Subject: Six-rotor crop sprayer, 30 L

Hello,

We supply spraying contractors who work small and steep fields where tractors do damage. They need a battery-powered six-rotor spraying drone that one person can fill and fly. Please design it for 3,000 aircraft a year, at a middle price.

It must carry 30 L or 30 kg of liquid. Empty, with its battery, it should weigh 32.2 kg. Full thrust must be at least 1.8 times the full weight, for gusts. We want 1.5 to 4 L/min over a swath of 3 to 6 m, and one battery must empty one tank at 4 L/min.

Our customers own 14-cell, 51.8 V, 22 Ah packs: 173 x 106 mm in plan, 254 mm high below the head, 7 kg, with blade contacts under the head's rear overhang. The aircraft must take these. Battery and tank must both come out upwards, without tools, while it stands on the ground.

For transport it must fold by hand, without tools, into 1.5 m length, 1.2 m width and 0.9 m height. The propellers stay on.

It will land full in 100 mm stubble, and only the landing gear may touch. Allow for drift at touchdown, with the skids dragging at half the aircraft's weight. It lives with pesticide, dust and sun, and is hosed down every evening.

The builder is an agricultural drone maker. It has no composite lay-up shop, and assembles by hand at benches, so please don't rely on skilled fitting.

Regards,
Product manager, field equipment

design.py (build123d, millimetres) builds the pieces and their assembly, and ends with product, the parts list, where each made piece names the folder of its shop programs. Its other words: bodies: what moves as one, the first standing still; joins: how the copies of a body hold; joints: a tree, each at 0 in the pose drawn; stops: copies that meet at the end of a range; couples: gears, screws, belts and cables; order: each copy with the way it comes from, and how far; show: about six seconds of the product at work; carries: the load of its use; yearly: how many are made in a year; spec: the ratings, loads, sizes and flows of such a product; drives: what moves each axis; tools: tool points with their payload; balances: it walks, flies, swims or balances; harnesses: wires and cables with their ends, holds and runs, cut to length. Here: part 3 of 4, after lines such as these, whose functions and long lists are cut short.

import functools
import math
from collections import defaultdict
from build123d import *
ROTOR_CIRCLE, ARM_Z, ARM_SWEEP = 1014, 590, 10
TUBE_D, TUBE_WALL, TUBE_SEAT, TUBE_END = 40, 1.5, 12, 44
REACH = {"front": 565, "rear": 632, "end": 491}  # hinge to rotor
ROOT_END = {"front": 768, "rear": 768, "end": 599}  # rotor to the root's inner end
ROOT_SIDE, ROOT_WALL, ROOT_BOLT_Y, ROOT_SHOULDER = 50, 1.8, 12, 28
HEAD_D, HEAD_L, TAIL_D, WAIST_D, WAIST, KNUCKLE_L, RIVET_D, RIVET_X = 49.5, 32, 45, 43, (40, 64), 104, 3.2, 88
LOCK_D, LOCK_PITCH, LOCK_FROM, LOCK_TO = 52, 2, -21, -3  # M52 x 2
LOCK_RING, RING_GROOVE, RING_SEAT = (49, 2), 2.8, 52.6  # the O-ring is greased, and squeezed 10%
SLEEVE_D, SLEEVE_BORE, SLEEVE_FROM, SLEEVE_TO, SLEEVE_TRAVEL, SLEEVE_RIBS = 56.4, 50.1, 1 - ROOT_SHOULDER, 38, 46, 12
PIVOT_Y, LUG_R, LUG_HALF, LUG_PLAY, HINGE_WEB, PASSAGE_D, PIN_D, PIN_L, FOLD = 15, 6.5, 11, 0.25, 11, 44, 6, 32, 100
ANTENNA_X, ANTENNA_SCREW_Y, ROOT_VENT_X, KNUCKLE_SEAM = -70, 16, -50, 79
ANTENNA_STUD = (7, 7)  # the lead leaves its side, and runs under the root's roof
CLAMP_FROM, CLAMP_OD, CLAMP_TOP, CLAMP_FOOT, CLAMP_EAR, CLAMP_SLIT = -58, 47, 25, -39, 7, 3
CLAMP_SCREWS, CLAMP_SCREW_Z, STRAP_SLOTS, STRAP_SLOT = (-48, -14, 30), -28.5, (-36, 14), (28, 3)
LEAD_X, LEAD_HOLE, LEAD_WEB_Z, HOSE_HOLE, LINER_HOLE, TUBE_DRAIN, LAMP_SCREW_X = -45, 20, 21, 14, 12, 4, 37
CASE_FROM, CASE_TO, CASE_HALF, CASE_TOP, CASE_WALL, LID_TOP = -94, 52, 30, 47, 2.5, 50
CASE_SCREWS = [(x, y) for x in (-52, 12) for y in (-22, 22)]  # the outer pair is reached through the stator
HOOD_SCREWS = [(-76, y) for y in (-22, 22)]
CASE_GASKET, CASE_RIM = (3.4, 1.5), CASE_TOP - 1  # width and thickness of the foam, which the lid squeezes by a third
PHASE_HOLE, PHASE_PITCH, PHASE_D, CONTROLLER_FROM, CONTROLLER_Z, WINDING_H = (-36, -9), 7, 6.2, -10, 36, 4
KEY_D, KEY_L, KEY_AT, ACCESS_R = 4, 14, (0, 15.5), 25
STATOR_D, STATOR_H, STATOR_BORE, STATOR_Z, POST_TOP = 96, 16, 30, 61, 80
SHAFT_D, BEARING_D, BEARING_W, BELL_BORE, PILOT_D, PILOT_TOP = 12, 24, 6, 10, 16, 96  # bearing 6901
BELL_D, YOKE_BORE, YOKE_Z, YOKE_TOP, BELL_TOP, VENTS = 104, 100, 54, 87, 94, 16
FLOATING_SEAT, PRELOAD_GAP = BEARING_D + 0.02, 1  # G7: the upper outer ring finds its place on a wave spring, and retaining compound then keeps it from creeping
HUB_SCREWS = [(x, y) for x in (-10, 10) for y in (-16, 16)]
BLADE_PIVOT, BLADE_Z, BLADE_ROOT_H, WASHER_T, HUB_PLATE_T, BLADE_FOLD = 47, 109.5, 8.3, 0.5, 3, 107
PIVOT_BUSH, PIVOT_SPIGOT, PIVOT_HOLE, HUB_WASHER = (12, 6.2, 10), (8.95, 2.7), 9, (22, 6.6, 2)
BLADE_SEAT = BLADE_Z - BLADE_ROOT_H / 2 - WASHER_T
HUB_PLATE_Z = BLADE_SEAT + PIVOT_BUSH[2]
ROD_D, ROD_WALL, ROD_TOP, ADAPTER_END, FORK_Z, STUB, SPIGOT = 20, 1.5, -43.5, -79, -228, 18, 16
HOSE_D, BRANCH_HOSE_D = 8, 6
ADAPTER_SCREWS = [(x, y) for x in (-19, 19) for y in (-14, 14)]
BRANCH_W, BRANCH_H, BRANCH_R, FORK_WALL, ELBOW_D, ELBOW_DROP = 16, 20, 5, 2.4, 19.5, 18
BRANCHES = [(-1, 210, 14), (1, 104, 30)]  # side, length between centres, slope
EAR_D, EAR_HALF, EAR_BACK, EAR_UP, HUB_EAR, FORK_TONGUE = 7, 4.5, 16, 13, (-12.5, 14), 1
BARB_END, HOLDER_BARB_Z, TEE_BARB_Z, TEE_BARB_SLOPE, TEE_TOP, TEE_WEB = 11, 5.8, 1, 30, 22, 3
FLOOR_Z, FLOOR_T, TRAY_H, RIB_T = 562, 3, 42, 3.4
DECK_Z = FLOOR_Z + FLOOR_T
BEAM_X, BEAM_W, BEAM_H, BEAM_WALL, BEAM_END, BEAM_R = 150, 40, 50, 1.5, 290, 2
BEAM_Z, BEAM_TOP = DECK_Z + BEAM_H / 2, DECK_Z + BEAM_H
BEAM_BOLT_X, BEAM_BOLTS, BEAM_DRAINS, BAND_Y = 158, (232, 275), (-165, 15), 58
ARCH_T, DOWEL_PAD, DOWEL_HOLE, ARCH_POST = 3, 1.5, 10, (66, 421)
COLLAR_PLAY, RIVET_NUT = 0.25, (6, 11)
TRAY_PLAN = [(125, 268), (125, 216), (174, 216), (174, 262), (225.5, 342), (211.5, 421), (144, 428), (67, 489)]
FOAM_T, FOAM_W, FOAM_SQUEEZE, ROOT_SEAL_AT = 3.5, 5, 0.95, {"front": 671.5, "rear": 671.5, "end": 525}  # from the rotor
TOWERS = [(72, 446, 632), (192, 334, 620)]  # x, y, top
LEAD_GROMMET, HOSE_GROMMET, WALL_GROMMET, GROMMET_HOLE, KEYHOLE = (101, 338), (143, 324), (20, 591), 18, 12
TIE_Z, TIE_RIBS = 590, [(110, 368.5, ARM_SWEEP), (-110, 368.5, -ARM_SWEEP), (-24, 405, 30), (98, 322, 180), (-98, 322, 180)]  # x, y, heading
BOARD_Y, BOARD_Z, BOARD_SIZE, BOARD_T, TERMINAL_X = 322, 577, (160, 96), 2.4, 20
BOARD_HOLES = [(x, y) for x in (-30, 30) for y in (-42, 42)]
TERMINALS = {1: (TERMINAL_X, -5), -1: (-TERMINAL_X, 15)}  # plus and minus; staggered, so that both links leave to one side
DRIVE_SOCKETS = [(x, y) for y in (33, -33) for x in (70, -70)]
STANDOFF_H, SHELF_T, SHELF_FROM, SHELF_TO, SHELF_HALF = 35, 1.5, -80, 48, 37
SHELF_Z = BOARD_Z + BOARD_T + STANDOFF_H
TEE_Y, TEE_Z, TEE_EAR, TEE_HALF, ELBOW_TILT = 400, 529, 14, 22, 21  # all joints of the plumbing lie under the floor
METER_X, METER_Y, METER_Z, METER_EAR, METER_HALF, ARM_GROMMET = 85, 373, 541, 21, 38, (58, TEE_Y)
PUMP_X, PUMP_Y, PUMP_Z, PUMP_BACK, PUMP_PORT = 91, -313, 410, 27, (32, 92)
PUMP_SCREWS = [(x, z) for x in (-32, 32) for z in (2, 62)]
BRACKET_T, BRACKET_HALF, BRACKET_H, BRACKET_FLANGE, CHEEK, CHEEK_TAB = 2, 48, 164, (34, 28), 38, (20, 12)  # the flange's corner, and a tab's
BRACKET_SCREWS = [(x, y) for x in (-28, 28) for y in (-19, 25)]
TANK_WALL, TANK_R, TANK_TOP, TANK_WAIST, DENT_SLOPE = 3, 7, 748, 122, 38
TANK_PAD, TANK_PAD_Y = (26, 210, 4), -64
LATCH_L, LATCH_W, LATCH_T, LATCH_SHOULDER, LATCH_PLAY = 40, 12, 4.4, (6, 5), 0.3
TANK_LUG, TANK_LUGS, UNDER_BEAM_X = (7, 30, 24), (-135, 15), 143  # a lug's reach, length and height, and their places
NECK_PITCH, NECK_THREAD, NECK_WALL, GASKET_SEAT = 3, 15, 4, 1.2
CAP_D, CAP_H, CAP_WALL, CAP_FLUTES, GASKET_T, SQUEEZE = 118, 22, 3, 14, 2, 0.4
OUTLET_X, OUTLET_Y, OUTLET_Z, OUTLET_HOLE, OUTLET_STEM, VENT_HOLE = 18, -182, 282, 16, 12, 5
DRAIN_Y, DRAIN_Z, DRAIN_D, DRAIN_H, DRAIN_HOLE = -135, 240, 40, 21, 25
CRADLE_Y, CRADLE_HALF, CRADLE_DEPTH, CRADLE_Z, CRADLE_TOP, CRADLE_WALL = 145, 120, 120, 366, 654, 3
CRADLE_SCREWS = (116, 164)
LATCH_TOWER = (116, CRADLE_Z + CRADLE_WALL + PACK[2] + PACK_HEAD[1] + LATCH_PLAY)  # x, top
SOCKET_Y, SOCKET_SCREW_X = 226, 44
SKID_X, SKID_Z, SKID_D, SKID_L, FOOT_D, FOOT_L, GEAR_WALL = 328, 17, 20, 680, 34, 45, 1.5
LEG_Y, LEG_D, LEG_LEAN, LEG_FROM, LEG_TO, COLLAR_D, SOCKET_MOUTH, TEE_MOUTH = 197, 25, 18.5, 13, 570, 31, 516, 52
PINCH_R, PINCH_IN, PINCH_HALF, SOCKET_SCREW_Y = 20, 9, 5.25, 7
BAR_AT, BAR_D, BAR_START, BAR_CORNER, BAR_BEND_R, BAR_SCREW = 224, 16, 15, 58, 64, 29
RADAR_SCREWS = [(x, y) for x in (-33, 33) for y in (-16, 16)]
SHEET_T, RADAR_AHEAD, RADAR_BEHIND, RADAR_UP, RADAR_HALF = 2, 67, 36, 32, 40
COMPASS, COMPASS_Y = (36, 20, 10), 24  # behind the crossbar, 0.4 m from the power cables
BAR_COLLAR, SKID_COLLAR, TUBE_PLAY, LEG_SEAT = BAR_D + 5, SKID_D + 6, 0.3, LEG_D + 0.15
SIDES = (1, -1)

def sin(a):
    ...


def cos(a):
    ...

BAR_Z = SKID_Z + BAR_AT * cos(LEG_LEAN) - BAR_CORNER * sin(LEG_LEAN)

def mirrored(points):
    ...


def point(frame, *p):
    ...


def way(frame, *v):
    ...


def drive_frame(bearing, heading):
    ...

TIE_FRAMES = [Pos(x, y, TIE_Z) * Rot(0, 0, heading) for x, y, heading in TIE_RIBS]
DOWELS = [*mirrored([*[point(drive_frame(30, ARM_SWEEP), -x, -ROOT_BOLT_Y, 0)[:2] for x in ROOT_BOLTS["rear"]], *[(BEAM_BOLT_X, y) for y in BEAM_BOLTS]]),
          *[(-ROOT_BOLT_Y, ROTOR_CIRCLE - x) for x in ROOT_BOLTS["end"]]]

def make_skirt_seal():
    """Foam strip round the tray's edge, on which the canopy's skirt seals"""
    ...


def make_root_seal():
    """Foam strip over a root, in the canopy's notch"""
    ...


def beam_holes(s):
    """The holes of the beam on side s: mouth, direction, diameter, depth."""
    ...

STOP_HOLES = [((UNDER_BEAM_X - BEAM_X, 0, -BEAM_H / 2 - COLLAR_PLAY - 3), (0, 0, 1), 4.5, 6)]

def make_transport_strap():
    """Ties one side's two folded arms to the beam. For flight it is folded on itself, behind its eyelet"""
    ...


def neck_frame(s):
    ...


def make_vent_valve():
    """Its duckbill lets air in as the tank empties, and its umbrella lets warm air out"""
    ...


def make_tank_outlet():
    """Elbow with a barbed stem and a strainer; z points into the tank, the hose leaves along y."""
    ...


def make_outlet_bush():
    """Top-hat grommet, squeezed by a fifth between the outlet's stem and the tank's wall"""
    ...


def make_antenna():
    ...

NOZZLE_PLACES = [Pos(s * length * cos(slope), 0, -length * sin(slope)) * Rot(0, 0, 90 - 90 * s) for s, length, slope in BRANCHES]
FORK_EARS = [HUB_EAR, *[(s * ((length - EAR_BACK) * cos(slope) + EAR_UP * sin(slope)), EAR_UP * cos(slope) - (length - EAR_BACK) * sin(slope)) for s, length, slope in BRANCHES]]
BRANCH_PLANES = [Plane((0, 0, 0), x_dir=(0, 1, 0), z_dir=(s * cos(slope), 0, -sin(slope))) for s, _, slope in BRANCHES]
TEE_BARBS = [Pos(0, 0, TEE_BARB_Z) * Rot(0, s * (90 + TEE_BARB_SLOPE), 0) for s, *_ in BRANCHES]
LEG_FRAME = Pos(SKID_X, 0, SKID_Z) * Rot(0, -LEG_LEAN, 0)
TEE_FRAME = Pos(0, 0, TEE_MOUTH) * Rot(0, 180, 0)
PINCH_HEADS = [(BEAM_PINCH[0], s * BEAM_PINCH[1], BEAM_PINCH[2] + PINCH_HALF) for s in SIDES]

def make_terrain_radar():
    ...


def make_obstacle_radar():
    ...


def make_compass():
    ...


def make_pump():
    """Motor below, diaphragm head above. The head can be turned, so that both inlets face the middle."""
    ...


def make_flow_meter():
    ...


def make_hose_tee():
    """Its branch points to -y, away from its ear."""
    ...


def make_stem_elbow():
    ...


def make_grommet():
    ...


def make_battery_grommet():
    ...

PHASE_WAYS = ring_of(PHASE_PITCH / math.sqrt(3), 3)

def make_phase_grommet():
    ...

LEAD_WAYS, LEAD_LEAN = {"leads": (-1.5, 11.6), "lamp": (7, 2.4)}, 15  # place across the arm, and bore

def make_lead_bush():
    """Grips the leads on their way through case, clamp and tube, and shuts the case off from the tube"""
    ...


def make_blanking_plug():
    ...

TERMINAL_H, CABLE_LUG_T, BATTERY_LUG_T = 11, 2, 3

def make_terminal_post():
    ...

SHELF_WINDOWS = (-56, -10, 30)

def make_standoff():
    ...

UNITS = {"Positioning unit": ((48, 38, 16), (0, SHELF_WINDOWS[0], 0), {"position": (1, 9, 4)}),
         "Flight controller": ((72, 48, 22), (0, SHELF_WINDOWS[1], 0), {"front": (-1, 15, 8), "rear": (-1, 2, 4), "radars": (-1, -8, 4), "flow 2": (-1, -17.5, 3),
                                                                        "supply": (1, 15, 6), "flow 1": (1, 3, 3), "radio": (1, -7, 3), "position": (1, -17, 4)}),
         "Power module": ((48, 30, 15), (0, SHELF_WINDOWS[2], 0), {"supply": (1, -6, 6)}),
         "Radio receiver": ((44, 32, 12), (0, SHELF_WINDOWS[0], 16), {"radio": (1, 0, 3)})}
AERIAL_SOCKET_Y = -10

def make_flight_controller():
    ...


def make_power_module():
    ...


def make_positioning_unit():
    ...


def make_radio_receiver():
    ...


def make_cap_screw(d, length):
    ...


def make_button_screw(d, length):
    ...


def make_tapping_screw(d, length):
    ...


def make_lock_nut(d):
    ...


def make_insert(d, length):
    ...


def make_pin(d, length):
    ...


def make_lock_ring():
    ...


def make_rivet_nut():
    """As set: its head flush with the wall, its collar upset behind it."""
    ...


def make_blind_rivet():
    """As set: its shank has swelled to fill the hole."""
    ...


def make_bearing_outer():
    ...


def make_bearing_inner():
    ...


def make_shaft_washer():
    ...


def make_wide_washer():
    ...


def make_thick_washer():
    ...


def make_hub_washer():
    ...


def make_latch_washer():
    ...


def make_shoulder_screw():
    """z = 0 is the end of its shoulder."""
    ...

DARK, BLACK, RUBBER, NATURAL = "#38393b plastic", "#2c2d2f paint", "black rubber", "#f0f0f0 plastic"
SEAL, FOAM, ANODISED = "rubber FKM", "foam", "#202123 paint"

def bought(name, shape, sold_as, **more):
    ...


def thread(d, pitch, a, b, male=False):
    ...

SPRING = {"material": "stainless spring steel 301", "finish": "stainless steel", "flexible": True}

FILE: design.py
bought("Pump", make_pump, "brushless diaphragm pump 52 V 60 W, 5 L/min, 4.8 bar, with driver and push-in ports", material="PP", finish=DARK, grams=388)
bought("Flow meter", make_flow_meter, "turbine flow meter 5 V with brass barbs and hose clamps for 8 mm hose", material="acetal (POM)", finish="white plastic", grams=45)
bought("Tank outlet", make_tank_outlet, "tank elbow with strainer and self-closing coupling for 10 mm hose", material="PP", finish="light grey plastic", grams=10)
bought("Outlet bush", make_outlet_bush, "top-hat tank grommet for a 12 mm stem in a 16 mm hole", material=SEAL, finish=RUBBER, grams=2)
bought("Vent valve", make_vent_valve, "duckbill vent with umbrella relief valve, 0.05 bar", material=SEAL, finish=RUBBER, grams=0.4)
bought("Hose tee", make_hose_tee, "push-in tee 8 mm", material="acetal (POM)", finish="black plastic", grams=12)
bought("Stem elbow", make_stem_elbow, "push-in stem elbow 8 mm", material="acetal (POM)", finish="black plastic", grams=7)
for name, shape, size in (("Grommet", make_grommet, "8 x 18 x 3, slit"), ("Battery grommet", make_battery_grommet, "11 x 18 x 3, slit"), ("Phase grommet", make_phase_grommet, "18 x 3 for three 6.2 mm wires")):
    bought(name, shape, f"rubber sealing grommet {size}", material="rubber EPDM", finish=RUBBER, grams=1.5)
bought("Skirt seal", make_skirt_seal, "self-adhesive closed-cell EPDM foam strip 3 x 3.5, cut from the roll", material=FOAM, finish=RUBBER, grams=2)
bought("Root seal", make_root_seal, "self-adhesive closed-cell EPDM foam strip 5 x 3.5, cut from the roll", material=FOAM, finish=RUBBER, grams=0.5)
bought("Transport strap", make_transport_strap, "hook-and-loop strap 20 x 900 with eyelet, 100 N", material="fabric", finish=RUBBER, grams=12)
bought("Lead bush", make_lead_bush, "slit rubber strain-relief bush 20 x 12 for two leads", material="rubber EPDM", finish=RUBBER, grams=1)
bought("Blanking plug", make_blanking_plug, "rubber blind grommet 18 x 3", material="rubber EPDM", finish=RUBBER, grams=2)
bought("Antenna", make_antenna, "helical RTK antenna with coax lead", material="ASA", finish=DARK, grams=25)
bought("Terrain radar", make_terrain_radar, "terrain radar 24 GHz 12 V 2 W, CAN", material="PC", finish=DARK, grams=85)
bought("Obstacle radar", make_obstacle_radar, "obstacle radar 24 GHz 12 V 2 W, CAN", material="PC", finish=DARK, grams=85)
bought("Compass", make_compass, "potted compass 12 V 0.2 W with CAN hub and three leads", material="PC", finish=DARK, grams=12)
bought("Flight controller", make_flight_controller, "flight controller 5 V 3 W with gyros, accelerometers and barometer", material="aluminium", finish=BLACK, grams=87)
bought("Power module", make_power_module, "power module 52 V to 5 V 3 A and 12 V 2 A", material="aluminium", finish=BLACK, grams=41)
bought("Positioning unit", make_positioning_unit, "dual-antenna RTK satellite receiver 5 V 2 W", material="aluminium", finish=BLACK, grams=50)
bought("Radio receiver", make_radio_receiver, "radio receiver 2.4 GHz 5 V 1 W with built-in aerials", material="ABS", finish="grey plastic", grams=20)
bought("Terminal post", make_terminal_post, "solder terminal post M6 250 A, tinned brass", material="brass", finish="tin", grams=11, threads=[thread(6, 1, (0, 0, TERMINAL_H), (0, 0, 0))])
bought("Standoff", make_standoff, "hexagon spacer M3 x 35, male and female", material="aluminium", finish="aluminium", grams=2.5,
       threads=[thread(3, 0.5, (0, 0, 0), (0, 0, -6), True), thread(3, 0.5, (0, 0, STANDOFF_H), (0, 0, STANDOFF_H - 9))])
bought("Bearing outer ring", make_bearing_outer, "BEARING 6901")
bought("Bearing inner ring", make_bearing_inner, "BEARING 6901")
bought("Shaft washer", make_shaft_washer, "wide washer DIN 9021 M5", material="stainless steel 304", finish="stainless steel", grams=1.5)
bought("Frame washer", make_wide_washer, "wide washer DIN 9021 M6", material="stainless steel 304", finish="stainless steel", grams=2.8)
bought("Thick washer", make_thick_washer, "thick washer DIN 7349 M6", material="stainless steel 304", finish="stainless steel", grams=4.6)
bought("Hub washer", make_hub_washer, "extra wide washer ISO 7094 M6", material="stainless steel 304", finish="blackened steel", grams=5.4)
bought("Latch washer", make_latch_washer, "light curved spring washer 6.4 x 11 x 0.25, 1.1 high free, 20 N at 0.6", grams=0.1, **SPRING)
bought("Shoulder screw", make_shoulder_screw, "low-head shoulder screw 6 x 5, thread M4 x 10", material="stainless steel 304", finish="blackened steel", grams=4,
       threads=[thread(4, 0.7, (0, 0, 0), (0, 0, -10), True)])
bought("Hinge pin", functools.partial(make_pin, PIN_D, PIN_L), f"hardened dowel pin ISO 8734 {PIN_D} x {PIN_L}", material="stainless steel 420", finish="stainless steel", grams=7)
bought("Stator key", functools.partial(make_pin, KEY_D, KEY_L), f"ISO2338 {KEY_D}x{KEY_L}", material="stainless steel 304")
bought("Lock ring", make_lock_ring, "ORING {}x{}".format(*LOCK_RING), material="rubber NBR")
bought("Rivet nut", make_rivet_nut, "blind rivet nut M4, knurled, with a small countersunk head", material="aluminium", finish="aluminium", grams=0.5,
       threads=[thread(4, 0.7, (0, 0, -4), (0, 0, -RIVET_NUT[1]))], set=True)
bought("Blind rivet", make_blind_rivet, f"blind rivet ISO 15983 {RIVET_D} x 8", material="stainless steel 304", finish="blackened steel", grams=0.7, set=True)
bought("Insert", functools.partial(make_insert, 3, 4), "INSERT M3x4")
bought("Latch insert", functools.partial(make_insert, 4, 6), "INSERT M4x6")
STAINLESS = {"material": "stainless steel 304", "finish": "blackened steel"}  # machine screws without a lock nut are set with medium threadlocker
for d, length in ((3, 8), (3, 25), (3, 30), (3, 35), (4, 12), (4, 14), (4, 16), (5, 12), (6, 25)):
    bought(f"Cap screw M{d}x{length}", functools.partial(make_cap_screw, d, length), f"ISO4762 M{d}x{length}", **STAINLESS)
for d, length in ((3, 6), (3, 8), (4, 30), (6, 12), (6, 16), (6, 70)):
    bought(f"Button screw M{d}x{length}", functools.partial(make_button_screw, d, length), f"ISO7380 M{d}x{length}", **STAINLESS)
for d, length in ((2.2, 9.5), (2.9, 9.5), (2.9, 13), (3.9, 9.5), (3.9, 13), (3.9, 16)):
    bought(f"Tapping screw {d}x{length}", functools.partial(make_tapping_screw, d, length), f"TAPPING {d}x{length}", **STAINLESS)
for d in (3, 4, 6):
    bought(f"Lock nut M{d}", functools.partial(make_lock_nut, d), f"ISO10511 M{d}", **STAINLESS)

# The copies, in their order of assembly.
PLACES, BODIES, JOINS, JOINTS, STOPS, ORDER = defaultdict(list), defaultdict(list, frame=[]), [], [], [], []
UP, DOWN, FLIP = (0, 0, 1), (0, 0, -1), Rot(180, 0, 0)
FACING = {"+x": Rot(0, 90, 0), "-x": Rot(0, -90, 0), "+y": Rot(-90, 0, 0), "-y": Rot(90, 0, 0)}
NOSE, TAIL = Rot(0, 0, 180), Rot(0, 0, 0)


def copy(piece, place, body="frame"):
    PLACES[piece].append(place)
    BODIES[body].append(name := f"{piece}-{len(PLACES[piece])}")
    return name


def step(names, side, travel, steps=ORDER):
    steps.append({"put": names, "from": side, "travel": travel} if steps else {"put": names})


def fit(piece, place, side=UP, travel=40, body="frame", steps=ORDER, join=None):
    """One copy, which comes from a side given in its own frame."""
    step([name := copy(piece, place, body)], way(place, *side), travel, steps)
    if join:
        JOINS.append([name, *join])
    return name


def fasten(piece, places, body="frame", travel=25):
    """Screws or nuts that go in side by side."""
    step(names := [copy(piece, place, body) for place in places], way(places[0], *UP), travel)
    return names


def bolt(size, heads, grip, nut_travel=10):
    """Cap screws right through, each with a lock nut."""
    fasten(f"Cap screw {size}", heads, travel=grip + 15)
    fasten(f"Lock nut {size[:2]}", [head * Pos(0, 0, -grip) * FLIP for head in heads], travel=nut_travel)


def fit_group(name, steps, side, travel):
    ORDER.extend([{"group": name, "steps": steps}, {"put": ["@" + name], "from": side, "travel": travel}])


def fit_latch(name, seat, side=UP):
    latch = fit("Turn latch", seat, side, 50, name)
    spring = fit("Latch washer", seat * Pos(0, 0, LATCH_T), travel=15)
    fasten("Shoulder screw", [seat])
    JOINTS.append({"name": name, "type": "hinge", "on": "frame", "moves": name, "at": point(seat, 0, 0, 0), "axis": UP, "holds_by": [spring, latch]})


# Fuselage
GROMMETS, GROMMET_Z = {}, FLOOR_Z + FLOOR_T / 2
for end in (NOSE, TAIL):
    if end is TAIL:
        beams = [fit(name, Pos(s * BEAM_X, 0, BEAM_Z), travel=60) for s, name in zip(SIDES, ("Left beam", "Right beam"))]
        for s, tube in zip(SIDES, beams):
            middle = Pos(s * BEAM_X, 0, BEAM_Z)
            for at, along, d, _ in beam_holes(s):
                if d == RIVET_NUT[0]:
                    fit("Rivet nut", middle * Plane(at, z_dir=-Vector(along)).location, travel=15, join=(tube, "stake"))
            for y in (-LEG_Y, BAND_Y, LEG_Y):
                place = middle * Pos(0, y) * Rot(0, 0, 90 - 90 * s)
                collar = fit("Tank stop" if y == BAND_Y else "Leg socket", place, (0, s, 0), BEAM_END + 25 - y)
                if y == BAND_Y:
                    eyelet = Pos(point(place, *STOP_HOLES[0][0])) * Rot(0, 180, 0)
                    fit("Transport strap", eyelet, travel=20)
                    fasten("Cap screw M4x14", [eyelet * Pos(0, 0, 1.2)])
                else:
                    bolt("M4x16", [place * Pos(at) for at in PINCH_HEADS], 2 * PINCH_HALF)
                    JOINS.append([collar, tube, "clamp"])
                    fasten("Cap screw M4x14", [place * Pos(BEAM_W / 2 + COLLAR_PLAY + 3.35, SOCKET_SCREW_Y, 0) * FACING["+x"]])
            for e, facing in zip(SIDES, ("+y", "-y")):
                fit("Beam bush", middle * Pos(0, e * BEAM_END) * FACING[facing], travel=10, join=(tube, "press"))
    tray = fit("Tray", end, DOWN, 100)
    JOINS += [[insert, tray, "press"] for insert in fasten("Insert", [end * Pos(x, BOARD_Y + y, BOARD_Z) for x, y in BOARD_HOLES])]  # knurled and set hot
    for s in SIDES:
        for (x, y), used in ((LEAD_GROMMET, end is NOSE), (HOSE_GROMMET, point(end, s, 0, 0)[0] < 0), (ARM_GROMMET, True)):
            GROMMETS[point(end, s * x, y, 0)[:2]] = fit("Grommet" if used else "Blanking plug", end * Pos(s * x, y, GROMMET_Z), DOWN, 10, join=(tray, "snap"))
    fit("Skirt seal", end, DOWN, 5, join=(tray, "glue"))


# Landing gear
def leg_frame(s, y):
    return Pos(0, y, 0) * Rot(0, 0, 90 - 90 * s) * LEG_FRAME


def pinch(collar):
    bolt("M4x16", [collar * Pos(PINCH_R, -PINCH_HALF, PINCH_IN) * FACING["-y"]], 2 * PINCH_HALF)


for e, y in enumerate((-LEG_Y, LEG_Y)):
    aside = []
    fit("Crossbar", Pos(0, y, BAR_Z), steps=aside)
    for s in SIDES:
        fit("Bar tee", leg_frame(s, y) * Pos(0, 0, BAR_AT), (1, 0, 0), steps=aside)
    for k, s in enumerate(SIDES):
        frame = leg_frame(s, y)
        leg = fit("Leg", frame * Pos(0, 0, LEG_FROM) * Rot(0, 0, 90 - 90 * s), DOWN, 380, join=(f"Leg socket-{2 * k + e + 1}", "clamp"))
        pinch(frame * Pos(0, 0, SOCKET_MOUTH))
        if s > 0:
            fit_group(f"crossbar {e + 1}", aside, way(frame, *DOWN), BAR_AT + 10)
        fit("Skid tee", frame, DOWN, 50, join=(leg, "clamp"))
        pinch(frame * TEE_FRAME)
    for size, x, d in (("M3x35", 0, COLLAR_D), ("M3x25", -BAR_SCREW, BAR_COLLAR)):
        bolt(size, [Pos(point(leg_frame(s, y), x, -s * d / 2, BAR_AT)) * FACING["-y"] for s in SIDES], d)
for s in SIDES:
    frame = leg_frame(s, 0)
    skid = fit("Skid", frame * Pos(0, -SKID_L / 2, 0) * FACING["+y"], travel=SKID_L)
    bolt("M3x30", [frame * Pos(SKID_COLLAR / 2, y, 0) * FACING["+x"] for y in (-LEG_Y, LEG_Y)], SKID_COLLAR)
    for e, facing in zip(SIDES, ("+y", "-y")):
        fit("Foot", frame * Pos(0, e * SKID_L / 2, 0) * FACING[facing], travel=50, join=(skid, "press"))

# Radars
under_bar = Pos(0, -LEG_Y, BAR_Z - BAR_D / 2 - SHEET_T)
for x, _ in RADAR_SCREWS[::2]:
    fit("Bar saddle", Pos(x, -LEG_Y, BAR_Z), travel=25)
fit("Radar bracket", under_bar * Pos(0, -RADAR_AHEAD, 0), (0, -1, 0), 120)
below, ahead = under_bar * FLIP, under_bar * Pos(0, -RADAR_AHEAD, RADAR_UP) * FACING["-y"]
fit("Terrain radar", below)
fasten("Tapping screw 3.9x16", [below * Pos(x, y, 3) for x, y in RADAR_SCREWS])
fit("Obstacle radar", ahead)
bolt("M4x12", [ahead * Pos(x, y, 3) for x, y in RADAR_SCREWS], 3 + SHEET_T)
compass = under_bar * Pos(0, COMPASS_Y, SHEET_T)
fit("Compass", compass, join=("Radar bracket-1", "glue"))  # adhesive foam pad

# Battery bay
cradle = fit("Battery cradle", Pos(0, CRADLE_Y, 0), travel=270)
tower_tops = [Pos(s * LATCH_TOWER[0], CRADLE_Y, LATCH_TOWER[1]) for s in SIDES]
JOINS += [[insert, cradle, "press"] for insert in fasten("Latch insert", tower_tops)]  # knurled and set hot
fasten("Cap screw M4x14", [Pos(x, y, BEAM_TOP + 3.5) for x, y in mirrored([(BEAM_BOLT_X, y) for y in CRADLE_SCREWS])])

# Pumps, plumbing and boards
for s in SIDES:
    corner, pump = Pos(s * PUMP_X, PUMP_Y + PUMP_BACK + BRACKET_T, FLOOR_Z), Pos(s * PUMP_X, PUMP_Y, PUMP_Z)
    fit("Pump bracket", corner, DOWN)
    fasten("Tapping screw 3.9x13", [corner * Pos(x, y, -BRACKET_T) * FLIP for x, y in BRACKET_SCREWS])
    fit("Pump", pump, (0, -1, 0))
    bolt("M4x12", [pump * Pos(x, PUMP_BACK - 3, z) * FACING["-y"] for x, z in PUMP_SCREWS], 3 + BRACKET_T)
    meter = Pos(s * METER_X, -METER_Y, METER_Z)
    fit("Flow meter", meter, DOWN)
    fasten("Tapping screw 2.9x9.5", [meter * Pos(0, e * METER_EAR, FLOOR_Z - METER_Z - 3) * FLIP for e in SIDES])

for end in (NOSE, TAIL):
    tee = fit("Hose tee", end * Pos(0, TEE_Y, TEE_Z), DOWN)
    fasten("Tapping screw 2.9x9.5", [end * Pos(0, TEE_Y + TEE_EAR, TEE_Z - 1.5) * FLIP])
    fit("Stem elbow", end * Pos(0, METER_Y, TEE_Z) * Rot(0, ELBOW_TILT * (end is NOSE), 0) * FACING["+y"], DOWN, 15, join=(tee, "press"))  # the tee's collet grips it
    top = Pos(point(end, 0, BOARD_Y, BOARD_Z + BOARD_T))
    board = fit("Distribution board", top * Pos(0, 0, -BOARD_T), travel=60)
    fasten("Standoff" if end is NOSE else "Button screw M3x6", [top * Pos(x, y) for x, y in BOARD_HOLES])
    for x, y in TERMINALS.values():
        fit("Terminal post", top * Pos(x, y), join=(board, "solder"))

# Main cables. Their lugs are crimped on the bench, and screwed down while the boards lie open.
fit("Battery socket", Pos(0, SOCKET_Y, BEAM_TOP + 3.5), travel=50)
fasten("Tapping screw 3.9x13", [Pos(s * SOCKET_SCREW_X, SOCKET_Y, BEAM_TOP + 6.5) for s in SIDES])
for k, (end, seal, screw, lugs) in enumerate(((NOSE, "Blanking plug", "M6x12", CABLE_LUG_T), (TAIL, "Battery grommet", "M6x16", CABLE_LUG_T + BATTERY_LUG_T))):
    for s in SIDES:
        fit(seal, end * Pos(s * WALL_GROMMET[0], TRAY_PLAN[0][1] + RIB_T / 2 + 0.2, WALL_GROMMET[1]) * FACING["-y"], travel=10, join=(f"Tray-{k + 1}", "snap"))
    fasten(f"Button screw {screw}", [post * Pos(0, 0, TERMINAL_H + lugs) for post in PLACES["Terminal post"][2 * k:2 * k + 2]])

# Arms: kind, the rotor's bearing from the middle, the arm's heading, the hinge's roll, and the rotor's hand.
ARMS = {"front left": ("front", -30, -ARM_SWEEP, 0, "CW"), "front right": ("front", 210, 180 + ARM_SWEEP, 180, "CW"),
        "rear left": ("rear", 30, ARM_SWEEP, 180, "CCW"), "rear right": ("rear", 150, 180 - ARM_SWEEP, 0, "CCW"),
        "nose": ("end", -90, -90, -90, "CCW"), "tail": ("end", 90, 90, -90, "CW")}
STOWED, COUPLES, SLEEVE_TURN = {}, [], SLEEVE_TRAVEL / LOCK_PITCH * 360


def hinge_frame(arm):
    kind, bearing, heading, roll, _ = ARMS[arm]
    return drive_frame(bearing, heading) * Pos(-REACH[kind], 0, 0) * Rot(roll, 0, 0)


def fit_arch(end, members):
    """Ties three roots and both beams together, with two dowels in each. The bolts are tightened while the epoxy is wet."""
    top, low = BEAM_TOP + ARCH_T, FLOOR_Z - DOWEL_PAD
    dowels = fasten("Hollow dowel", [end * Pos(x, y, DECK_Z) for x, y in DOWELS], travel=65)
    JOINS.extend([dowel, members[k // 2], "glue"] for k, dowel in enumerate(dowels))
    fit("Arch plate", end * Pos(0, 0, BEAM_TOP))
    fasten("Thick washer", [end * Pos(x, y, top) for x, y in DOWELS])
    fasten("Button screw M6x70", [end * Pos(x, y, top + 3) for x, y in DOWELS], travel=80)
    fasten("Frame washer", [end * Pos(x, y, low) * FLIP for x, y in DOWELS], travel=14)
    fasten("Lock nut M6", [end * Pos(x, y, low - 1.6) * FLIP for x, y in DOWELS], travel=12)
    bolt("M4x12", [end * Pos(x, y, BEAM_TOP - 3) * FLIP for x, y in mirrored([ARCH_POST])], 3 + ARCH_T)


def fit_arm(arm):
    kind, bearing, heading, roll, _ = ARMS[arm]
    drive, hinge, body, root = drive_frame(bearing, heading), hinge_frame(arm), f"{arm} arm", ROOTS[arm]
    if kind == "front":
        seat = drive * Pos(ANTENNA_X - REACH[kind], 0, ROOT_SIDE / 2)
        fit("Antenna", seat)
        fasten("Button screw M3x6", [seat * Pos(0, s * ANTENNA_SCREW_Y, 3) for s in SIDES])
    fit("Root seal", drive * Pos(-ROOT_SEAL_AT[kind], 0), travel=60, join=(root, "glue"))
    fit("Lock ring", hinge * Pos(LOCK_FROM - RING_GROOVE / 2, 0, 0) * FACING["+x"], join=(root, "snap"))
    knuckle = fit("Knuckle", hinge, (1, 0, 0), 20, body)
    fit("Hinge pin", hinge * Pos(0, PIVOT_Y, -PIN_L / 2), body=body, join=(knuckle, "press"))
    sleeve = fit("Lock sleeve", hinge, (1, 0, 0), 140, f"{arm} sleeve")
    tube = fit(f"{kind.title()} tube", drive, (1, 0, 0), 100, body, join=(knuckle, "glue"))
    for s, facing in zip(SIDES, ("+y", "-y")):  # their heads also keep the loose sleeve
        fit("Blind rivet", drive * Pos(RIVET_X - REACH[kind], s * TAIL_D / 2, 0) * FACING[facing], travel=15, body=body, join=(tube, "stake"))
    fit("Tube clamp", drive, (1, 0, 0), 110, body, join=(tube, "clamp"))
    fasten("Cap screw M4x14", [drive * Pos(x, -CLAMP_EAR, CLAMP_SCREW_Z) * FACING["-y"] for x in CLAMP_SCREWS], body)
    # For folding, the hub stands across the arm, and the blades lie inboard and a little away from the tank.
    STOWED[arm] = {f"{arm} sleeve.turn": SLEEVE_TURN, f"{arm} rotor": heading - bearing + round((10 if kind == "front" else 6) * cos(roll)), f"{arm} blade 1": 94, f"{arm} blade 2": -94}
    # The sleeve, screwed on the root, holds the arm open. Unlocked, the arm is led by hand: an end arm is lowered until it hangs, and the side arms are tied by the transport straps.
    JOINTS.append({"name": f"{arm} fold", "type": "hinge", "on": "frame", "moves": body, "at": point(hinge, 0, PIVOT_Y, 0), "axis": way(hinge, *UP),
                   "range": [0, FOLD], "after": STOWED[arm], "holds_by": [sleeve, root]})
    JOINTS.append({"name": f"{arm} sleeve", "type": "turn-slide", "on": body, "moves": f"{arm} sleeve", "at": point(hinge, 0, 0, 0), "axis": way(hinge, 1, 0, 0),
                   "range": {"slide": [0, SLEEVE_TRAVEL], "turn": [0, SLEEVE_TURN]}})
    COUPLES.append({"follows": f"{arm} sleeve.slide", "drive": f"{arm} sleeve.turn", "ratio": LOCK_PITCH / 360, "between": [root, sleeve]})
    STOPS.extend({"joint": f"{arm} fold", "at": a, "between": [knuckle, root]} for a in (0, FOLD))


def fit_drive(arm):
    _, bearing, heading, *_ = ARMS[arm]
    drive, spun, body, rotor, aside = drive_frame(bearing, heading), drive_frame(bearing, bearing + 90), f"{arm} arm", f"{arm} rotor", []
    case = fit("Controller case", drive, body=body)
    fit("Case gasket", drive * Pos(0, 0, CASE_RIM), body=body, join=(case, "glue"))
    fit("Lead bush", drive * Pos(LEAD_X, 0, 0), body=body, join=(f"Tube clamp-{len(PLACES['Tube clamp'])}", "press"))
    base = fit("Motor base", drive, body=body, steps=aside)
    inner_rings = []
    for z, side in ((CASE_TOP, DOWN), (POST_TOP - BEARING_W, UP)):
        rings = [copy("Bearing outer ring", drive * Pos(0, 0, z), body), copy("Bearing inner ring", drive * Pos(0, 0, z), rotor)]
        step(rings, side, 15, aside)
        inner_rings.append(rings[1])
        JOINS.append([rings[0], base, "press" if side is DOWN else "glue"])
        if side is DOWN:
            fit("Preload spring", drive * Pos(0, 0, POST_TOP - BEARING_W - PRELOAD_GAP), body=body, steps=aside)
            fit("Bearing spacer", drive * Pos(0, 0, z + BEARING_W), body=rotor, steps=aside)
    shaft = fit("Rotor shaft", spun, DOWN, 60, rotor, aside)
    JOINS.extend([ring, shaft, "press"] for ring in inner_rings)
    fit("Phase grommet", drive * Pos(*PHASE_HOLE, (CASE_TOP + LID_TOP) / 2), UP, 10, body, aside, (base, "snap"))
    fit("Stator key", drive * Pos(*KEY_AT, STATOR_Z), body=body, steps=aside, join=(base, "glue"))
    stator = fit("Stator", drive * Pos(0, 0, STATOR_Z), body=body, steps=aside, join=(base, "glue"))
    fit("Speed controller", drive, DOWN, 20, body, aside, (base, "glue"))
    fit_group(f"{arm} motor base", aside, UP, 30)
    fasten("Button screw M4x30", [drive * Pos(x, y, LID_TOP) for x, y in CASE_SCREWS], body, 40)
    fasten("Tapping screw 3.9x9.5", [drive * Pos(x, y, LID_TOP) for x, y in HOOD_SCREWS], body)
    aside = []
    bell = fit("Bell", spun, body=rotor, steps=aside, join=(shaft, "glue"))
    ring = fit("Magnet ring", spun, DOWN, 15, rotor, aside, (bell, "press"))
    fit_group(f"{arm} bell", aside, UP, 50)
    fit("Shaft washer", spun * Pos(0, 0, PILOT_TOP), body=rotor)
    fasten("Cap screw M5x12", [spun * Pos(0, 0, PILOT_TOP + 1.2)], rotor)
    JOINTS.append({"name": rotor, "type": "hinge", "on": body, "moves": rotor, "at": point(drive, 0, 0, STATOR_Z), "axis": UP})
    return {"joint": rotor, "by": [stator, ring], "rated": 4.8, "peak": 10.5, "speed": 22200}


def fit_drop(arm):
    """The arm's hose is pushed into the fork's tee, and is fed up the rod and along the arm as the fork goes on."""
    drive, body = drive_frame(*ARMS[arm][1:3]), f"{arm} arm"
    adapter = fit("Drop adapter", drive, DOWN, body=body)
    fasten("Cap screw M3x8", [drive * Pos(x, y, ROD_TOP) * FLIP for x, y in ADAPTER_SCREWS], body)
    rod = fit("Drop rod", drive * Pos(0, 0, FORK_Z + STUB), DOWN, 50, body, join=(adapter, "glue"))
    centre, aside, opening = drive * Pos(0, 0, FORK_Z), [], (0, -1, 0)
    mouths = [centre * place * Pos(0, 0, -ELBOW_DROP) for place in NOZZLE_PLACES]
    shell = fit("Left fork shell", centre, body=body, steps=aside, join=(rod, "glue"))
    fit("Drop tee", centre, opening, 20, body, aside)
    for (s, *_), mouth in zip(BRANCHES, mouths):
        fit("Nozzle holder", mouth, (0, -s, 0), 20, body, aside)
    fit("Right fork shell", centre, opening, 20, body, aside)
    for x, z in FORK_EARS:
        fit("Tapping screw 2.2x9.5", centre * Pos(x, -EAR_HALF, z) * FACING["-y"], travel=20, body=body, steps=aside)
    for mouth in mouths:
        fit("Nozzle", mouth, DOWN, 20, body, aside)
    fit_group(f"{arm} fork", aside, DOWN, 30)


def fit_lamp_and_propeller(arm):
    _, bearing, heading, _, hand = ARMS[arm]
    drive, spun, body, rotor = drive_frame(bearing, heading), drive_frame(bearing, bearing + 90), f"{arm} arm", f"{arm} rotor"
    fit("Lamp", drive * Pos(TUBE_END, 0, 0), (1, 0, 0), body=body)
    fasten("Tapping screw 2.9x9.5", [drive * Pos(LAMP_SCREW_X, -CLAMP_OD / 2, 0) * FACING["-y"]], body)
    fit("Propeller hub", spun * Pos(0, 0, BELL_TOP), body=rotor)
    fasten("Cap screw M4x12", [spun * Pos(x, y, BELL_TOP + 4) for x, y in HUB_SCREWS], rotor)
    for k in (1, 2):
        pivot, name = spun * Rot(0, 0, 180 * (k - 1)) * Pos(BLADE_PIVOT, 0, BLADE_Z), f"{arm} blade {k}"
        fit("Blade washer", pivot * Pos(0, 0, -BLADE_ROOT_H / 2 - WASHER_T), body=rotor)
        fit("Pivot bush", pivot * Pos(0, 0, BLADE_SEAT - BLADE_Z), body=rotor)
        vane = fit(f"Blade {hand}", pivot, body=name)
        disc = fit("Blade washer", pivot * Pos(0, 0, BLADE_ROOT_H / 2), body=rotor)
        fit("Wave washer", pivot * Pos(0, 0, BLADE_ROOT_H / 2 + WASHER_T), body=rotor)
        JOINTS.append({"name": name, "type": "hinge", "on": rotor, "moves": name, "at": point(pivot, 0, 0, 0), "axis": UP, "range": [-BLADE_FOLD, BLADE_FOLD], "holds_by": [disc, vane]})
    fit("Hub plate", spun * Pos(0, 0, HUB_PLATE_Z), body=rotor)
    pivots = [spun * Pos(s * BLADE_PIVOT, 0, HUB_PLATE_Z + HUB_PLATE_T) for s in SIDES]
    fasten("Hub washer", pivots, rotor)
    fasten("Cap screw M6x25", [pivot * Pos(0, 0, HUB_WASHER[2]) for pivot in pivots], rotor, 35)


ROOTS, DRIVES = {arm: copy(f"{kind.title()} root", hinge_frame(arm)) for arm, (kind, *_) in ARMS.items()}, []
step(list(ROOTS.values()), UP, 60)
fit_arch(NOSE, [ROOTS["front right"], beams[1], ROOTS["front left"], beams[0], ROOTS["nose"]])
fit_arch(TAIL, [ROOTS["rear left"], beams[0], ROOTS["rear right"], beams[1], ROOTS["tail"]])
for arm, (kind, *_) in ARMS.items():
    fit_arm(arm)
    DRIVES.append(fit_drive(arm))
    if kind != "end":
        fit_drop(arm)

# Flight electronics
shelf = Pos(0, -BOARD_Y, SHELF_Z + SHELF_T)
plate = fit("Electronics plate", shelf * Pos(0, 0, -SHELF_T))
fasten("Button screw M3x8", [shelf * Pos(x, y) for x, y in BOARD_HOLES])
for name, (_, at, _) in UNITS.items():
    fit(name, shelf * Pos(at), join=("Positioning unit-1" if at[2] else plate, "glue"))  # adhesive foam pads

# Tank, canopies and battery
aside = []
tank = fit("Tank", Pos(0, 0, 0), steps=aside)
for s in SIDES:
    JOINS.append([tank, fit("Tank pad", Pos(s * (BEAM_X - 3), TANK_PAD_Y, BEAM_TOP), join=(beams[s < 0], "glue")), "rests"])
    port = Plane((s * OUTLET_X, OUTLET_Y, OUTLET_Z), x_dir=(-1, 0, 0), z_dir=(0, 1, 0)).location
    bush = fit("Outlet bush", port, DOWN, steps=aside, join=(tank, "snap"))
    fit("Tank outlet", port, DOWN, steps=aside, join=(bush, "snap"))
    for y in TANK_LUGS:
        fit("Tank lug", Pos(s * TANK_WAIST, y, DECK_Z - LATCH_T - LATCH_PLAY) * Rot(0, 0, -90 * s) * FACING["+y"], travel=20, steps=aside, join=(tank, "weld"))
for name, kind, mouth in (("left cap", "Filler", neck_frame(1)), ("right cap", "Filler", neck_frame(-1)), ("drain cap", "Drain", Pos(0, DRAIN_Y, DRAIN_Z) * FLIP)):
    fit(f"{kind} neck", mouth, steps=aside, join=(tank, "weld"))
    gasket = fit(f"{kind} gasket", mouth, body=name, steps=aside)
    cap = fit(f"{kind} cap", shut := mouth * Pos(0, 0, GASKET_T - SQUEEZE), body=name, steps=aside)
    JOINS.append([gasket, cap, "press"])
    if kind == "Filler":
        fit("Vent valve", shut, body=name, steps=aside, join=(cap, "snap"))
    JOINTS.append({"name": name, "type": "screw", "on": "frame", "moves": name, "at": point(mouth, 0, 0, 0), "axis": way(mouth, *UP), "pitch": NECK_PITCH, "range": [0, 1800], "comes_out": True})
fit_group("tank", aside, UP, 420)
for k, (x, y) in enumerate(mirrored([(UNDER_BEAM_X, y) for y in TANK_LUGS])):
    fit_latch(f"tank latch {k + 1}", Pos(x, y, DECK_Z) * FLIP, (x / UNDER_BEAM_X, 0, 0))
for end in (NOSE, TAIL):
    fit("Canopy", end, travel=150)
    fasten("Tapping screw 2.9x13", [end * Pos(s * x, y, z - 3) * FLIP for x, y, z in TOWERS for s in SIDES], travel=90)
pack = fit("Battery", Pos(0, CRADLE_Y, CRADLE_Z + CRADLE_WALL), travel=300, body="battery")
PACK_FREE = {f"battery latch {k}": 90 for k in (1, 2)}
for name, seat in zip(PACK_FREE, tower_tops):
    fit_latch(name, seat)
JOINTS.append({"name": "battery", "type": "slide", "on": "frame", "moves": "battery", "at": (0, CRADLE_Y, CRADLE_Z), "axis": UP, "range": [0, 300], "after": PACK_FREE, "comes_out": True, "holds_by": "hand"})
STOPS.append({"joint": "battery", "at": 0, "between": [pack, cradle]})
for arm in ARMS:
    fit_lamp_and_propeller(arm)

# Wiring and hoses. The canopies seal on foam, both boards are lacquered, and silicone closes the grommets round the leads.
# Rails: +BATT, 51.8 V from the battery, whose own fuse and switch cut everything; 180 A in a loaded hover, and 480 A for seconds at full thrust.
#   Half of this goes through each board and its posts, as the links' lugs lie on the battery's. Plus and minus run side by side.
#   A drive's 6 mm2 leads bear 54 A without end, and warm by 1 K a second at its peak of 80 A.
#   They have no fuses of their own, which could stop a rotor in flight; each controller limits its current.
#   +PUMP1, +PUMP2 (1.2 A each) and +AVIONICS (0.3 A) come from +BATT through 5 A fuses on the front board.
#   +5V (3 A) and +12V (2 A) come from the power module; each speed controller gives 5 V, 0.2 A to its lamp.
# Each motor: its speed controller, by three "phase" leads (48 A, peak 110); that by "leads" from a board, with its pulse MOTOR1 to 6 from the flight controller
#   by "front signals" or "rear signals". The pulses drive opto-couplers, and come back by RETURN, which is tied to ground only in the flight controller.
# Each pump: its own driver, by "pump leads" from the front board. Radars with the compass, flow meters, positioning unit and radio: the flight controller, by the harness of that name.
HARNESSES, FINE, HOVER_AMPS, PEAK_AMPS, PHASE_AMPS = [], "AWG26 silicone", 30, 80, 48
BOARDS, POLES = {-1: "Distribution board-1", 1: "Distribution board-2"}, {1: ("+BATT", "red"), -1: ("GND", "black")}
COLOURS = {"GND": "black", "RETURN": "brown", "+5V": "red", "+12V": "orange", "CANH": "yellow", "CANL": "green"}
WIRED, POWERED = "Radio receiver-1", "Battery socket-1"
ARM_LEADS, ARM_HOSE = {"front": 783, "rear": 782, "end": 613}, 912
BRANCH_HOSES, PHASE_LEADS = (190, 83), ((-7.6, 38), (-1.2, 43), (-14, 43))  # a phase's place across its controller, and its length


def harness(name, after, ends, runs, **more):
    HARNESSES.append({"name": name, "after": after, "ends": ends, "runs": runs, **more})


def end_on(part, by, at, out, frame=Pos(), row=None, **more):
    return {"on": part, "by": by, "at": point(frame, *at), "out": way(frame, *out), **({"row": way(frame, *row)} if row else {}), **more}


def board_plug(e, number, **more):
    return {"board": BOARDS[e], "ref": f"J{number}", "keyed": "numbered sleeve", **more}


def unit_plug(unit, socket, **more):
    (w, _, h), at, sockets = UNITS[unit]
    s, y, pins = sockets[socket]
    return end_on(f"{unit}-1", f"JST GH {pins}", (s * w / 2, y, h / 2), (s, 0, 0), shelf * Pos(at), (0, 1, 0), keyed="labelled sleeve", **more)


def fine_wires(nets, a="a", b="b", amps=0.02, pins_a=None, pins_b=None):
    pins = range(1, len(nets) + 1)
    return [[net, f"{a}.{i}", f"{b}.{k}", f"{FINE} {COLOURS.get(net, 'white')}", amps if net == "GND" or net[0] == "+" else 0.02] for net, i, k in zip(nets, pins_a or pins, pins_b or pins)]


def hose(name, after, a, b, run, d=HOSE_D, colour="black", **more):
    harness(name, after, {"a": a, "b": b}, [["a", *run, "b"]], cables=[{"kind": f"{colour} PU hose", "d": d, "from": "a", "to": "b"}], **more)


def screened(nets, pins_b, amps=(0.02,) * 4):
    cores = [[net, str(k + 1), str(pin), colour, a] for k, (net, pin, colour, a) in enumerate(zip(nets, pins_b, ("white", "yellow", "green", "brown"), amps))]
    return [{"kind": "4x0.14 screened twisted-pair cable", "d": 4.4, "from": "a", "to": "b", "cores": cores}]


def terminal(e, s, out):
    k = (1 if s > 0 else 2) + e + 1
    return end_on(f"Terminal post-{k}", "ring M6", (0, 0, TERMINAL_H), out, PLACES["Terminal post"][k - 1], UP)


def through_beam(x, z):
    return [(x, y, z) for y in (-BEAM_END, -BEAM_END / 3, BEAM_END / 3, BEAM_END)]


def sealed(s, dx, dy):
    """A lead's place in a grommet of the nose's floor."""
    x, y = s * LEAD_GROMMET[0], -LEAD_GROMMET[1]
    return {"by": "glue", "on": GROMMETS[x, y], "at": (x + s * dx, y + dy, GROMMET_Z), "along": UP}


for s, (net, colour) in POLES.items():
    harness(f"battery {colour}", POWERED, {"a": end_on(POWERED, "lead", (s * TERMINAL_X, SOCKET_Y + 14, WALL_GROMMET[1]), (0, 1, 0)), "b": terminal(1, s, (0, -1, 0)) | {"mm2": 50}},  # lug SC50-6
            [["a", 72 + TERMINALS[s][1], "b"]], wires=[[net, "a.1", "b.1", f"AWG1 silicone {colour}", 6 * HOVER_AMPS]])
LINK_ENDS = {"front": (1, -1), "rear": (2, 1)}  # tray, and end of the fuselage
harness("links", POWERED, {f"{name} {colour}": terminal(e, s, (1, 0, 0)) for name, (_, e) in LINK_ENDS.items() for s, (_, colour) in POLES.items()},
        [["front", 712, *through_beam(142, 596), "rear"], *[[f"{name} {colour}", length, name] for name in LINK_ENDS for colour, length in (("red", 69), ("black", 110))]],
        holds={name: {"tie": f"Tray-{k}", "at": (TIE_RIBS[3][0], e * BOARD_Y, TIE_Z + 8.6), "along": (-e, 0, 0)} for name, (k, e) in LINK_ENDS.items()},
        wires=[[net, f"front {colour}.1", f"rear {colour}.1", f"AWG4 silicone {colour}", 3 * HOVER_AMPS + 3] for net, colour in POLES.values()])

port_z = PUMP_Z + PUMP_PORT[1]
for k, s in enumerate(SIDES, 1):
    pump, meter, hole_y = f"Pump-{k}", f"Flow meter-{k}", -LEAD_GROMMET[1]
    harness(f"pump leads {k}", WIRED, {"pump": end_on(pump, "lead", (s * 98, PUMP_Y - 16, PUMP_Z + 123), UP), "power": board_plug(-1, 10 + k), "signal": board_plug(-1, 13 + k)},
            [["pump", 33, "seal", 21, "y"], ["y", 65, (s * 84, -338, 615), "power"], ["y", 80, (s * 88, -344, 604), (s * 58, -343, 604), "signal"]],
            holds={"seal": sealed(s, -2.1, 0.6), "y": {"at": (s * 99, hole_y, 584), "along": UP}},
            wires=[[f"+PUMP{k}", "power.2", "pump.1", "AWG20 silicone red", 1.2], ["GND", "power.1", "pump.2", "AWG20 silicone black", 1.2],
                   *fine_wires([f"SPRAY{k}", "RETURN"], "signal", "pump", pins_b=(3, 4))])
    harness(f"flow {k}", WIRED, {"a": end_on(meter, "lead", (0, 17, 0), (0, 1, 0), PLACES["Flow meter"][k - 1] * Rot(0, 0, -25 * s)), "b": unit_plug("Flight controller", f"flow {k}")},
            [["a", 32, "seal", 125, (s * 104, -343, 590), (s * 90, -340 + 9 * s, 626), "b"]], holds={"seal": sealed(s, -0.3, -2.7)}, wires=fine_wires(["+5V", f"FLOW{k}", "GND"]))
    hose(f"suction hose {k}", "@tank", end_on(f"Tank outlet-{k}", "fitting", (s * OUTLET_X, OUTLET_Y - 14, OUTLET_Z + 20), UP),
         end_on(pump, "fitting", (s * (PUMP_X - PUMP_PORT[0]), PUMP_Y, port_z), (-s, 0, 0)), [315, (s * OUTLET_X, -200, 440), (s * 14, -262, 500)], 10, "white")
    hose(f"meter hose {k}", WIRED, end_on(pump, "fitting", (s * (PUMP_X + PUMP_PORT[0]), PUMP_Y, port_z), (s, 0, 0)),
         end_on(meter, "fitting", (s * (METER_X + METER_HALF), -METER_Y, METER_Z), (s, 0, 0)), [120, (s * 160, -343, 522)])

harness("module leads", WIRED, {"a": board_plug(-1, 13), "b": end_on("Power module-1", "lead", (24, SHELF_WINDOWS[2] + 7, 7.5), (1, 0, 0), shelf)}, [["a", 75, (64, -298, 622), "b"]],
        wires=[["+AVIONICS", "a.2", "b.1", "AWG20 silicone red", 0.3], ["GND", "a.1", "b.2", "AWG20 silicone black", 0.3]])
for name, unit, nets, amps, length in (("supply", "Power module", ["+5V", "+5V", "+12V", "GND", "GND", "GND"], 0.7, 45), ("position", "Positioning unit", ["+5V", "CANH", "CANL", "GND"], 0.4, 45),
                                       ("radio", "Radio receiver", ["+5V", "SBUS", "GND"], 0.2, 75)):
    harness(name, WIRED, {"a": unit_plug("Flight controller", name), "b": unit_plug(unit, name)}, [{"via": ["a", length, "b"], "cover": "twisted"}], wires=fine_wires(nets, amps=amps))
harness("front signals", WIRED, {"a": unit_plug("Flight controller", "front"), "b": board_plug(-1, 16)}, [["a", 55, "b"]],
        wires=fine_wires(["MOTOR1>DRIVE1", "MOTOR2>DRIVE2", "MOTOR5>DRIVE3", "SPRAY1", "SPRAY2", "VSENSE", "RETURN"], pins_a=(used := (1, 2, 3, 5, 6, 7, 8)), pins_b=used))
harness("rear signals", POWERED, {"a": unit_plug("Flight controller", "rear", after=WIRED), "b": board_plug(1, 16)},
        [["a", 145, (-110, -328, 622), "front", 545, "rear", 165, (-112, 334, 618), (-72, 336, 618), "b"]],
        holds={name: {"by": "tape", "on": "Right beam-1", "at": (-143, e * 272, BEAM_TOP - BEAM_WALL - 2.4), "along": (0, 1, 0)} for name, (_, e) in LINK_ENDS.items()},
        cables=screened(["MOTOR6>DRIVE2", "MOTOR3>DRIVE3", "MOTOR4>DRIVE4", "RETURN"], (2, 3, 4, 8)))

radar_leg, radar_nets = leg_frame(-1, -LEG_Y), ["+12V", "CANH", "CANL", "GND"]


def compass_lead(s, y):
    return end_on("Compass-1", "lead", (s * COMPASS[0] / 2, y, COMPASS[2] / 2), (s, 0, 0), compass)


harness("radars", WIRED, {"a": unit_plug("Flight controller", "radars"), "b": compass_lead(-1, 6)},
        [["a", 113, (-88, -340, 618), "seal", 235, (-126, -338, 537), (-166, -290, 532), "high", 101, "middle", 101, "low", 90, "outer", 56, "inner", 118, "b"]],
        holds={"seal": sealed(-1, 2, 0.4),
               **{name: {"tie": "Leg-2", "at": point(radar_leg, -LEG_D / 2 - 2.6, 0, z), "along": way(radar_leg, *DOWN)} for name, z in (("high", 480), ("middle", 380), ("low", 280))},
               **{name: {"tie": "Crossbar-1", "at": (x, -LEG_Y, BAR_Z + BAR_D / 2 + 2.6), "along": (1, 0, 0)} for name, x in (("outer", -180), ("inner", -125))}},
        cables=screened(radar_nets, range(1, 5), (0.4, 0.02, 0.02, 0.4)))
for name, lead, at, out, run in (("Terrain radar", compass_lead(-1, 0), (-28, 0, -10), (-1, 0, 0), [80, point(under_bar, -68, 12, -2)]),
                                 ("Obstacle radar", compass_lead(1, 0), (0, -RADAR_AHEAD, RADAR_UP), (0, 1, 0), [90, point(under_bar, 27, 20, 20), point(under_bar, 8, -10, 30)])):
    harness(name.lower(), WIRED, {"a": lead, "b": end_on(f"{name}-1", "M8 4", at, out, under_bar, keyed="labelled sleeve")}, [{"via": ["a", *run, "b"], "cover": "twisted"}], wires=fine_wires(radar_nets, amps=0.2))

hose_x, hose_y = HOSE_GROMMET
for k, s, name, run in ((1, 1, "front", [31]), (2, -1, "rear", [1055, (-18, -344, METER_Z), (-60, -315, 541), (-115, -317, 538), (-hose_x, -hose_y, GROMMET_Z), *through_beam(-hose_x, 595),
                                                              (-hose_x, hose_y, GROMMET_Z), (-115, 360, 531)])):
    hose(f"{name} feed hose", WIRED, end_on(f"Flow meter-{k}", "fitting", (s * (METER_X - METER_HALF), -METER_Y, METER_Z), (-s, 0, 0)),
         end_on(f"Stem elbow-{k}", "fitting", (-18, 0, 0), (-1, 0, 0), PLACES["Stem elbow"][k - 1]), run)


def wire_arm(k, arm, e, socket):
    """e is the end of the fuselage, and socket counts the board's four drive outputs."""
    kind, bearing, heading, *_ = ARMS[arm]
    drive, hinge, controller = drive_frame(bearing, heading), hinge_frame(arm), f"Speed controller-{k}"
    start, (x, y) = REACH[kind] - ROOT_END[kind], DRIVE_SOCKETS[socket - 1]
    s, over = math.copysign(1, x), way(hinge, *UP)[2] or -1

    def lead(y, z=0):
        return end_on(controller, "lead", (CONTROLLER_FROM, y, CONTROLLER_Z + z), (-1, 0, 0), drive, (0, 1, 0))

    def along_arm(y, z):
        """Past the hinge pin, then in waves along the tube, which store the length that the fold takes."""
        waves = [] if kind == "end" else [(105 + 45 * n, 9 * (-1) ** n) for n in range(8)]
        return [point(hinge, u, v, z * over) for u, v in (*[(u, y) for u in (start + 10, -40, 0, 60)], *waves)]

    for phase, colour, (u, v), (across, length) in zip("UVW", ("blue", "yellow", "orange"), PHASE_WAYS, PHASE_LEADS):
        harness(f"{arm} phase {phase}", controller, {"a": lead(across, -3.5) | {"by": "solder"}, "b": end_on(f"Stator-{k}", "lead", (u, v, STATOR_Z - WINDING_H), DOWN, drive * Pos(PHASE_HOLE))},
                [["a", length, point(drive * Pos(PHASE_HOLE), u, v, LID_TOP - 1), "b"]], wires=[[f"{phase}{k}", "a.1", "b.1", f"AWG8 silicone {colour}", PHASE_AMPS]])
    tray, rib = 1 if e < 0 else 2, (NOSE if e < 0 else TAIL) * TIE_FRAMES[2 if kind == "end" else s * e < 0]
    harness(f"{arm} leads", f"@{arm} motor base", {"unit": lead(8, 3.5), "power": board_plug(e, 2 + socket, fitted_in_place=True), "signal": board_plug(e, 6 + socket)},
            [{"via": ["tie", ARM_LEADS[kind], *along_arm(-3, 0 if kind == "end" else 6), point(drive, -90, 2, 2), "bush"], "cover": "braid"}, ["bush", 45, "unit"],
             ["power", 90 if kind == "end" else 125, "tie"], {"via": ["signal", 75 if kind == "end" else 130, "tie"], "cover": "twisted"}],
            holds={"tie": {"tie": f"Tray-{tray}", "at": point(rib, 0, 0, 6), "along": way(rib, 1, 0, 0)},
                   "bush": {"by": f"Lead bush-{k}", "at": point(drive, LEAD_X, LEAD_WAYS["leads"][0], LEAD_WEB_Z), "along": way(drive, sin(LEAD_LEAN), 0, cos(LEAD_LEAN))}},
            wires=[["+BATT", "power.2", "unit.1", "6 mm2 silicone red", HOVER_AMPS], ["GND", "power.1", "unit.2", "6 mm2 silicone black", HOVER_AMPS],
                   *fine_wires([f"DRIVE{socket}>MOTOR{k}", "RETURN"], "signal", "unit", pins_b=(3, 4))])
    harness(f"{arm} lamp", f"@{arm} motor base", {"a": lead(14.5, -5), "b": end_on(f"Lamp-{k}", "JST PH 2", (TUBE_END, 0, 0), (-1, 0, 0), drive, (0, 1, 0))},
            [["a", 138, point(drive, LEAD_X, LEAD_WAYS["lamp"][0], LEAD_WEB_Z), point(drive, -15, 11, 2), "b"]], wires=fine_wires(["+5V", "GND"], amps=0.2))
    if kind != "end":
        fork, tee, (x, y) = drive * Pos(0, 0, FORK_Z), f"Drop tee-{k}", (s * ARM_GROMMET[0], e * ARM_GROMMET[1])
        hose(f"{arm} hose", f"@{arm} fork", end_on(f"Hose tee-{tray}", "fitting", (s * TEE_HALF, y, TEE_Z), (s, 0, 0)), end_on(tee, "fitting", (0, 0, TEE_TOP), UP, fork, after=tee),
             [58, "grommet", ARM_HOSE, (s * 88, e * 394, 594), *along_arm(-9, -7), point(drive, -110, -3, -9), point(drive, -35, -6, 2), point(drive, -5, 0, -4), "adapter", CLAMP_FOOT - FORK_Z - TEE_TOP - 1],
             holds={"grommet": {"by": GROMMETS[x, y], "at": (x, y, GROMMET_Z), "along": UP}, "adapter": {"by": f"Drop adapter-{k}", "at": point(drive, 0, 0, CLAMP_FOOT - 2), "along": DOWN}})
        for n, barb, branch, length in zip((2 * k - 1, 2 * k), TEE_BARBS, BRANCH_PLANES, BRANCH_HOSES):
            hose(f"nozzle hose {n}", f"Nozzle holder-{n}", end_on(tee, "fitting", (0, 0, BARB_END), UP, fork * barb),
                 end_on(f"Nozzle holder-{n}", "fitting", (-BARB_END, 0, ELBOW_DROP + HOLDER_BARB_Z), (-1, 0, 0), PLACES["Nozzle holder"][n - 1]),
                 [length, *[point(fork * branch.location, 0, 0, z) for z in (35, length - 15)]], BRANCH_HOSE_D)
    if kind == "front":
        (w, _, h), at, _ = UNITS["Positioning unit"]
        harness(f"{arm} aerial", f"Antenna-{k}", {"a": end_on(f"Antenna-{k}", "lead", (ANTENNA_X - ANTENNA_STUD[0] / 2, 0, over * 20), (-1, 0, 0), hinge),
                                                  "b": end_on("Positioning unit-1", "SMA", (s * w / 2, AERIAL_SOCKET_Y, h / 2), (s, 0, 0), shelf * Pos(at), keyed="labelled sleeve", after=WIRED)},
                [["a", 121, point(hinge, ANTENNA_X - 50, -3, 20 * over), "tape", 115, "b"]],
                holds={"tape": {"by": "tape", "on": f"Front root-{k}", "at": point(hinge, start + 10, -6, 22 * over), "along": way(hinge, -1, 0, 0)}}, cables=[{"kind": "RG178 coax", "d": 1.8, "from": "a", "to": "b"}])


for k, (arm, e, socket) in enumerate(zip(ARMS, (-1, -1, 1, 1, -1, 1), (1, 2, 3, 4, 3, 2))):
    wire_arm(k + 1, arm, e, socket)


def spin(turns):
    return {f"{arm} rotor": 360 * turns * (1 if hand == "CCW" else -1) for arm, (*_, hand) in ARMS.items()}
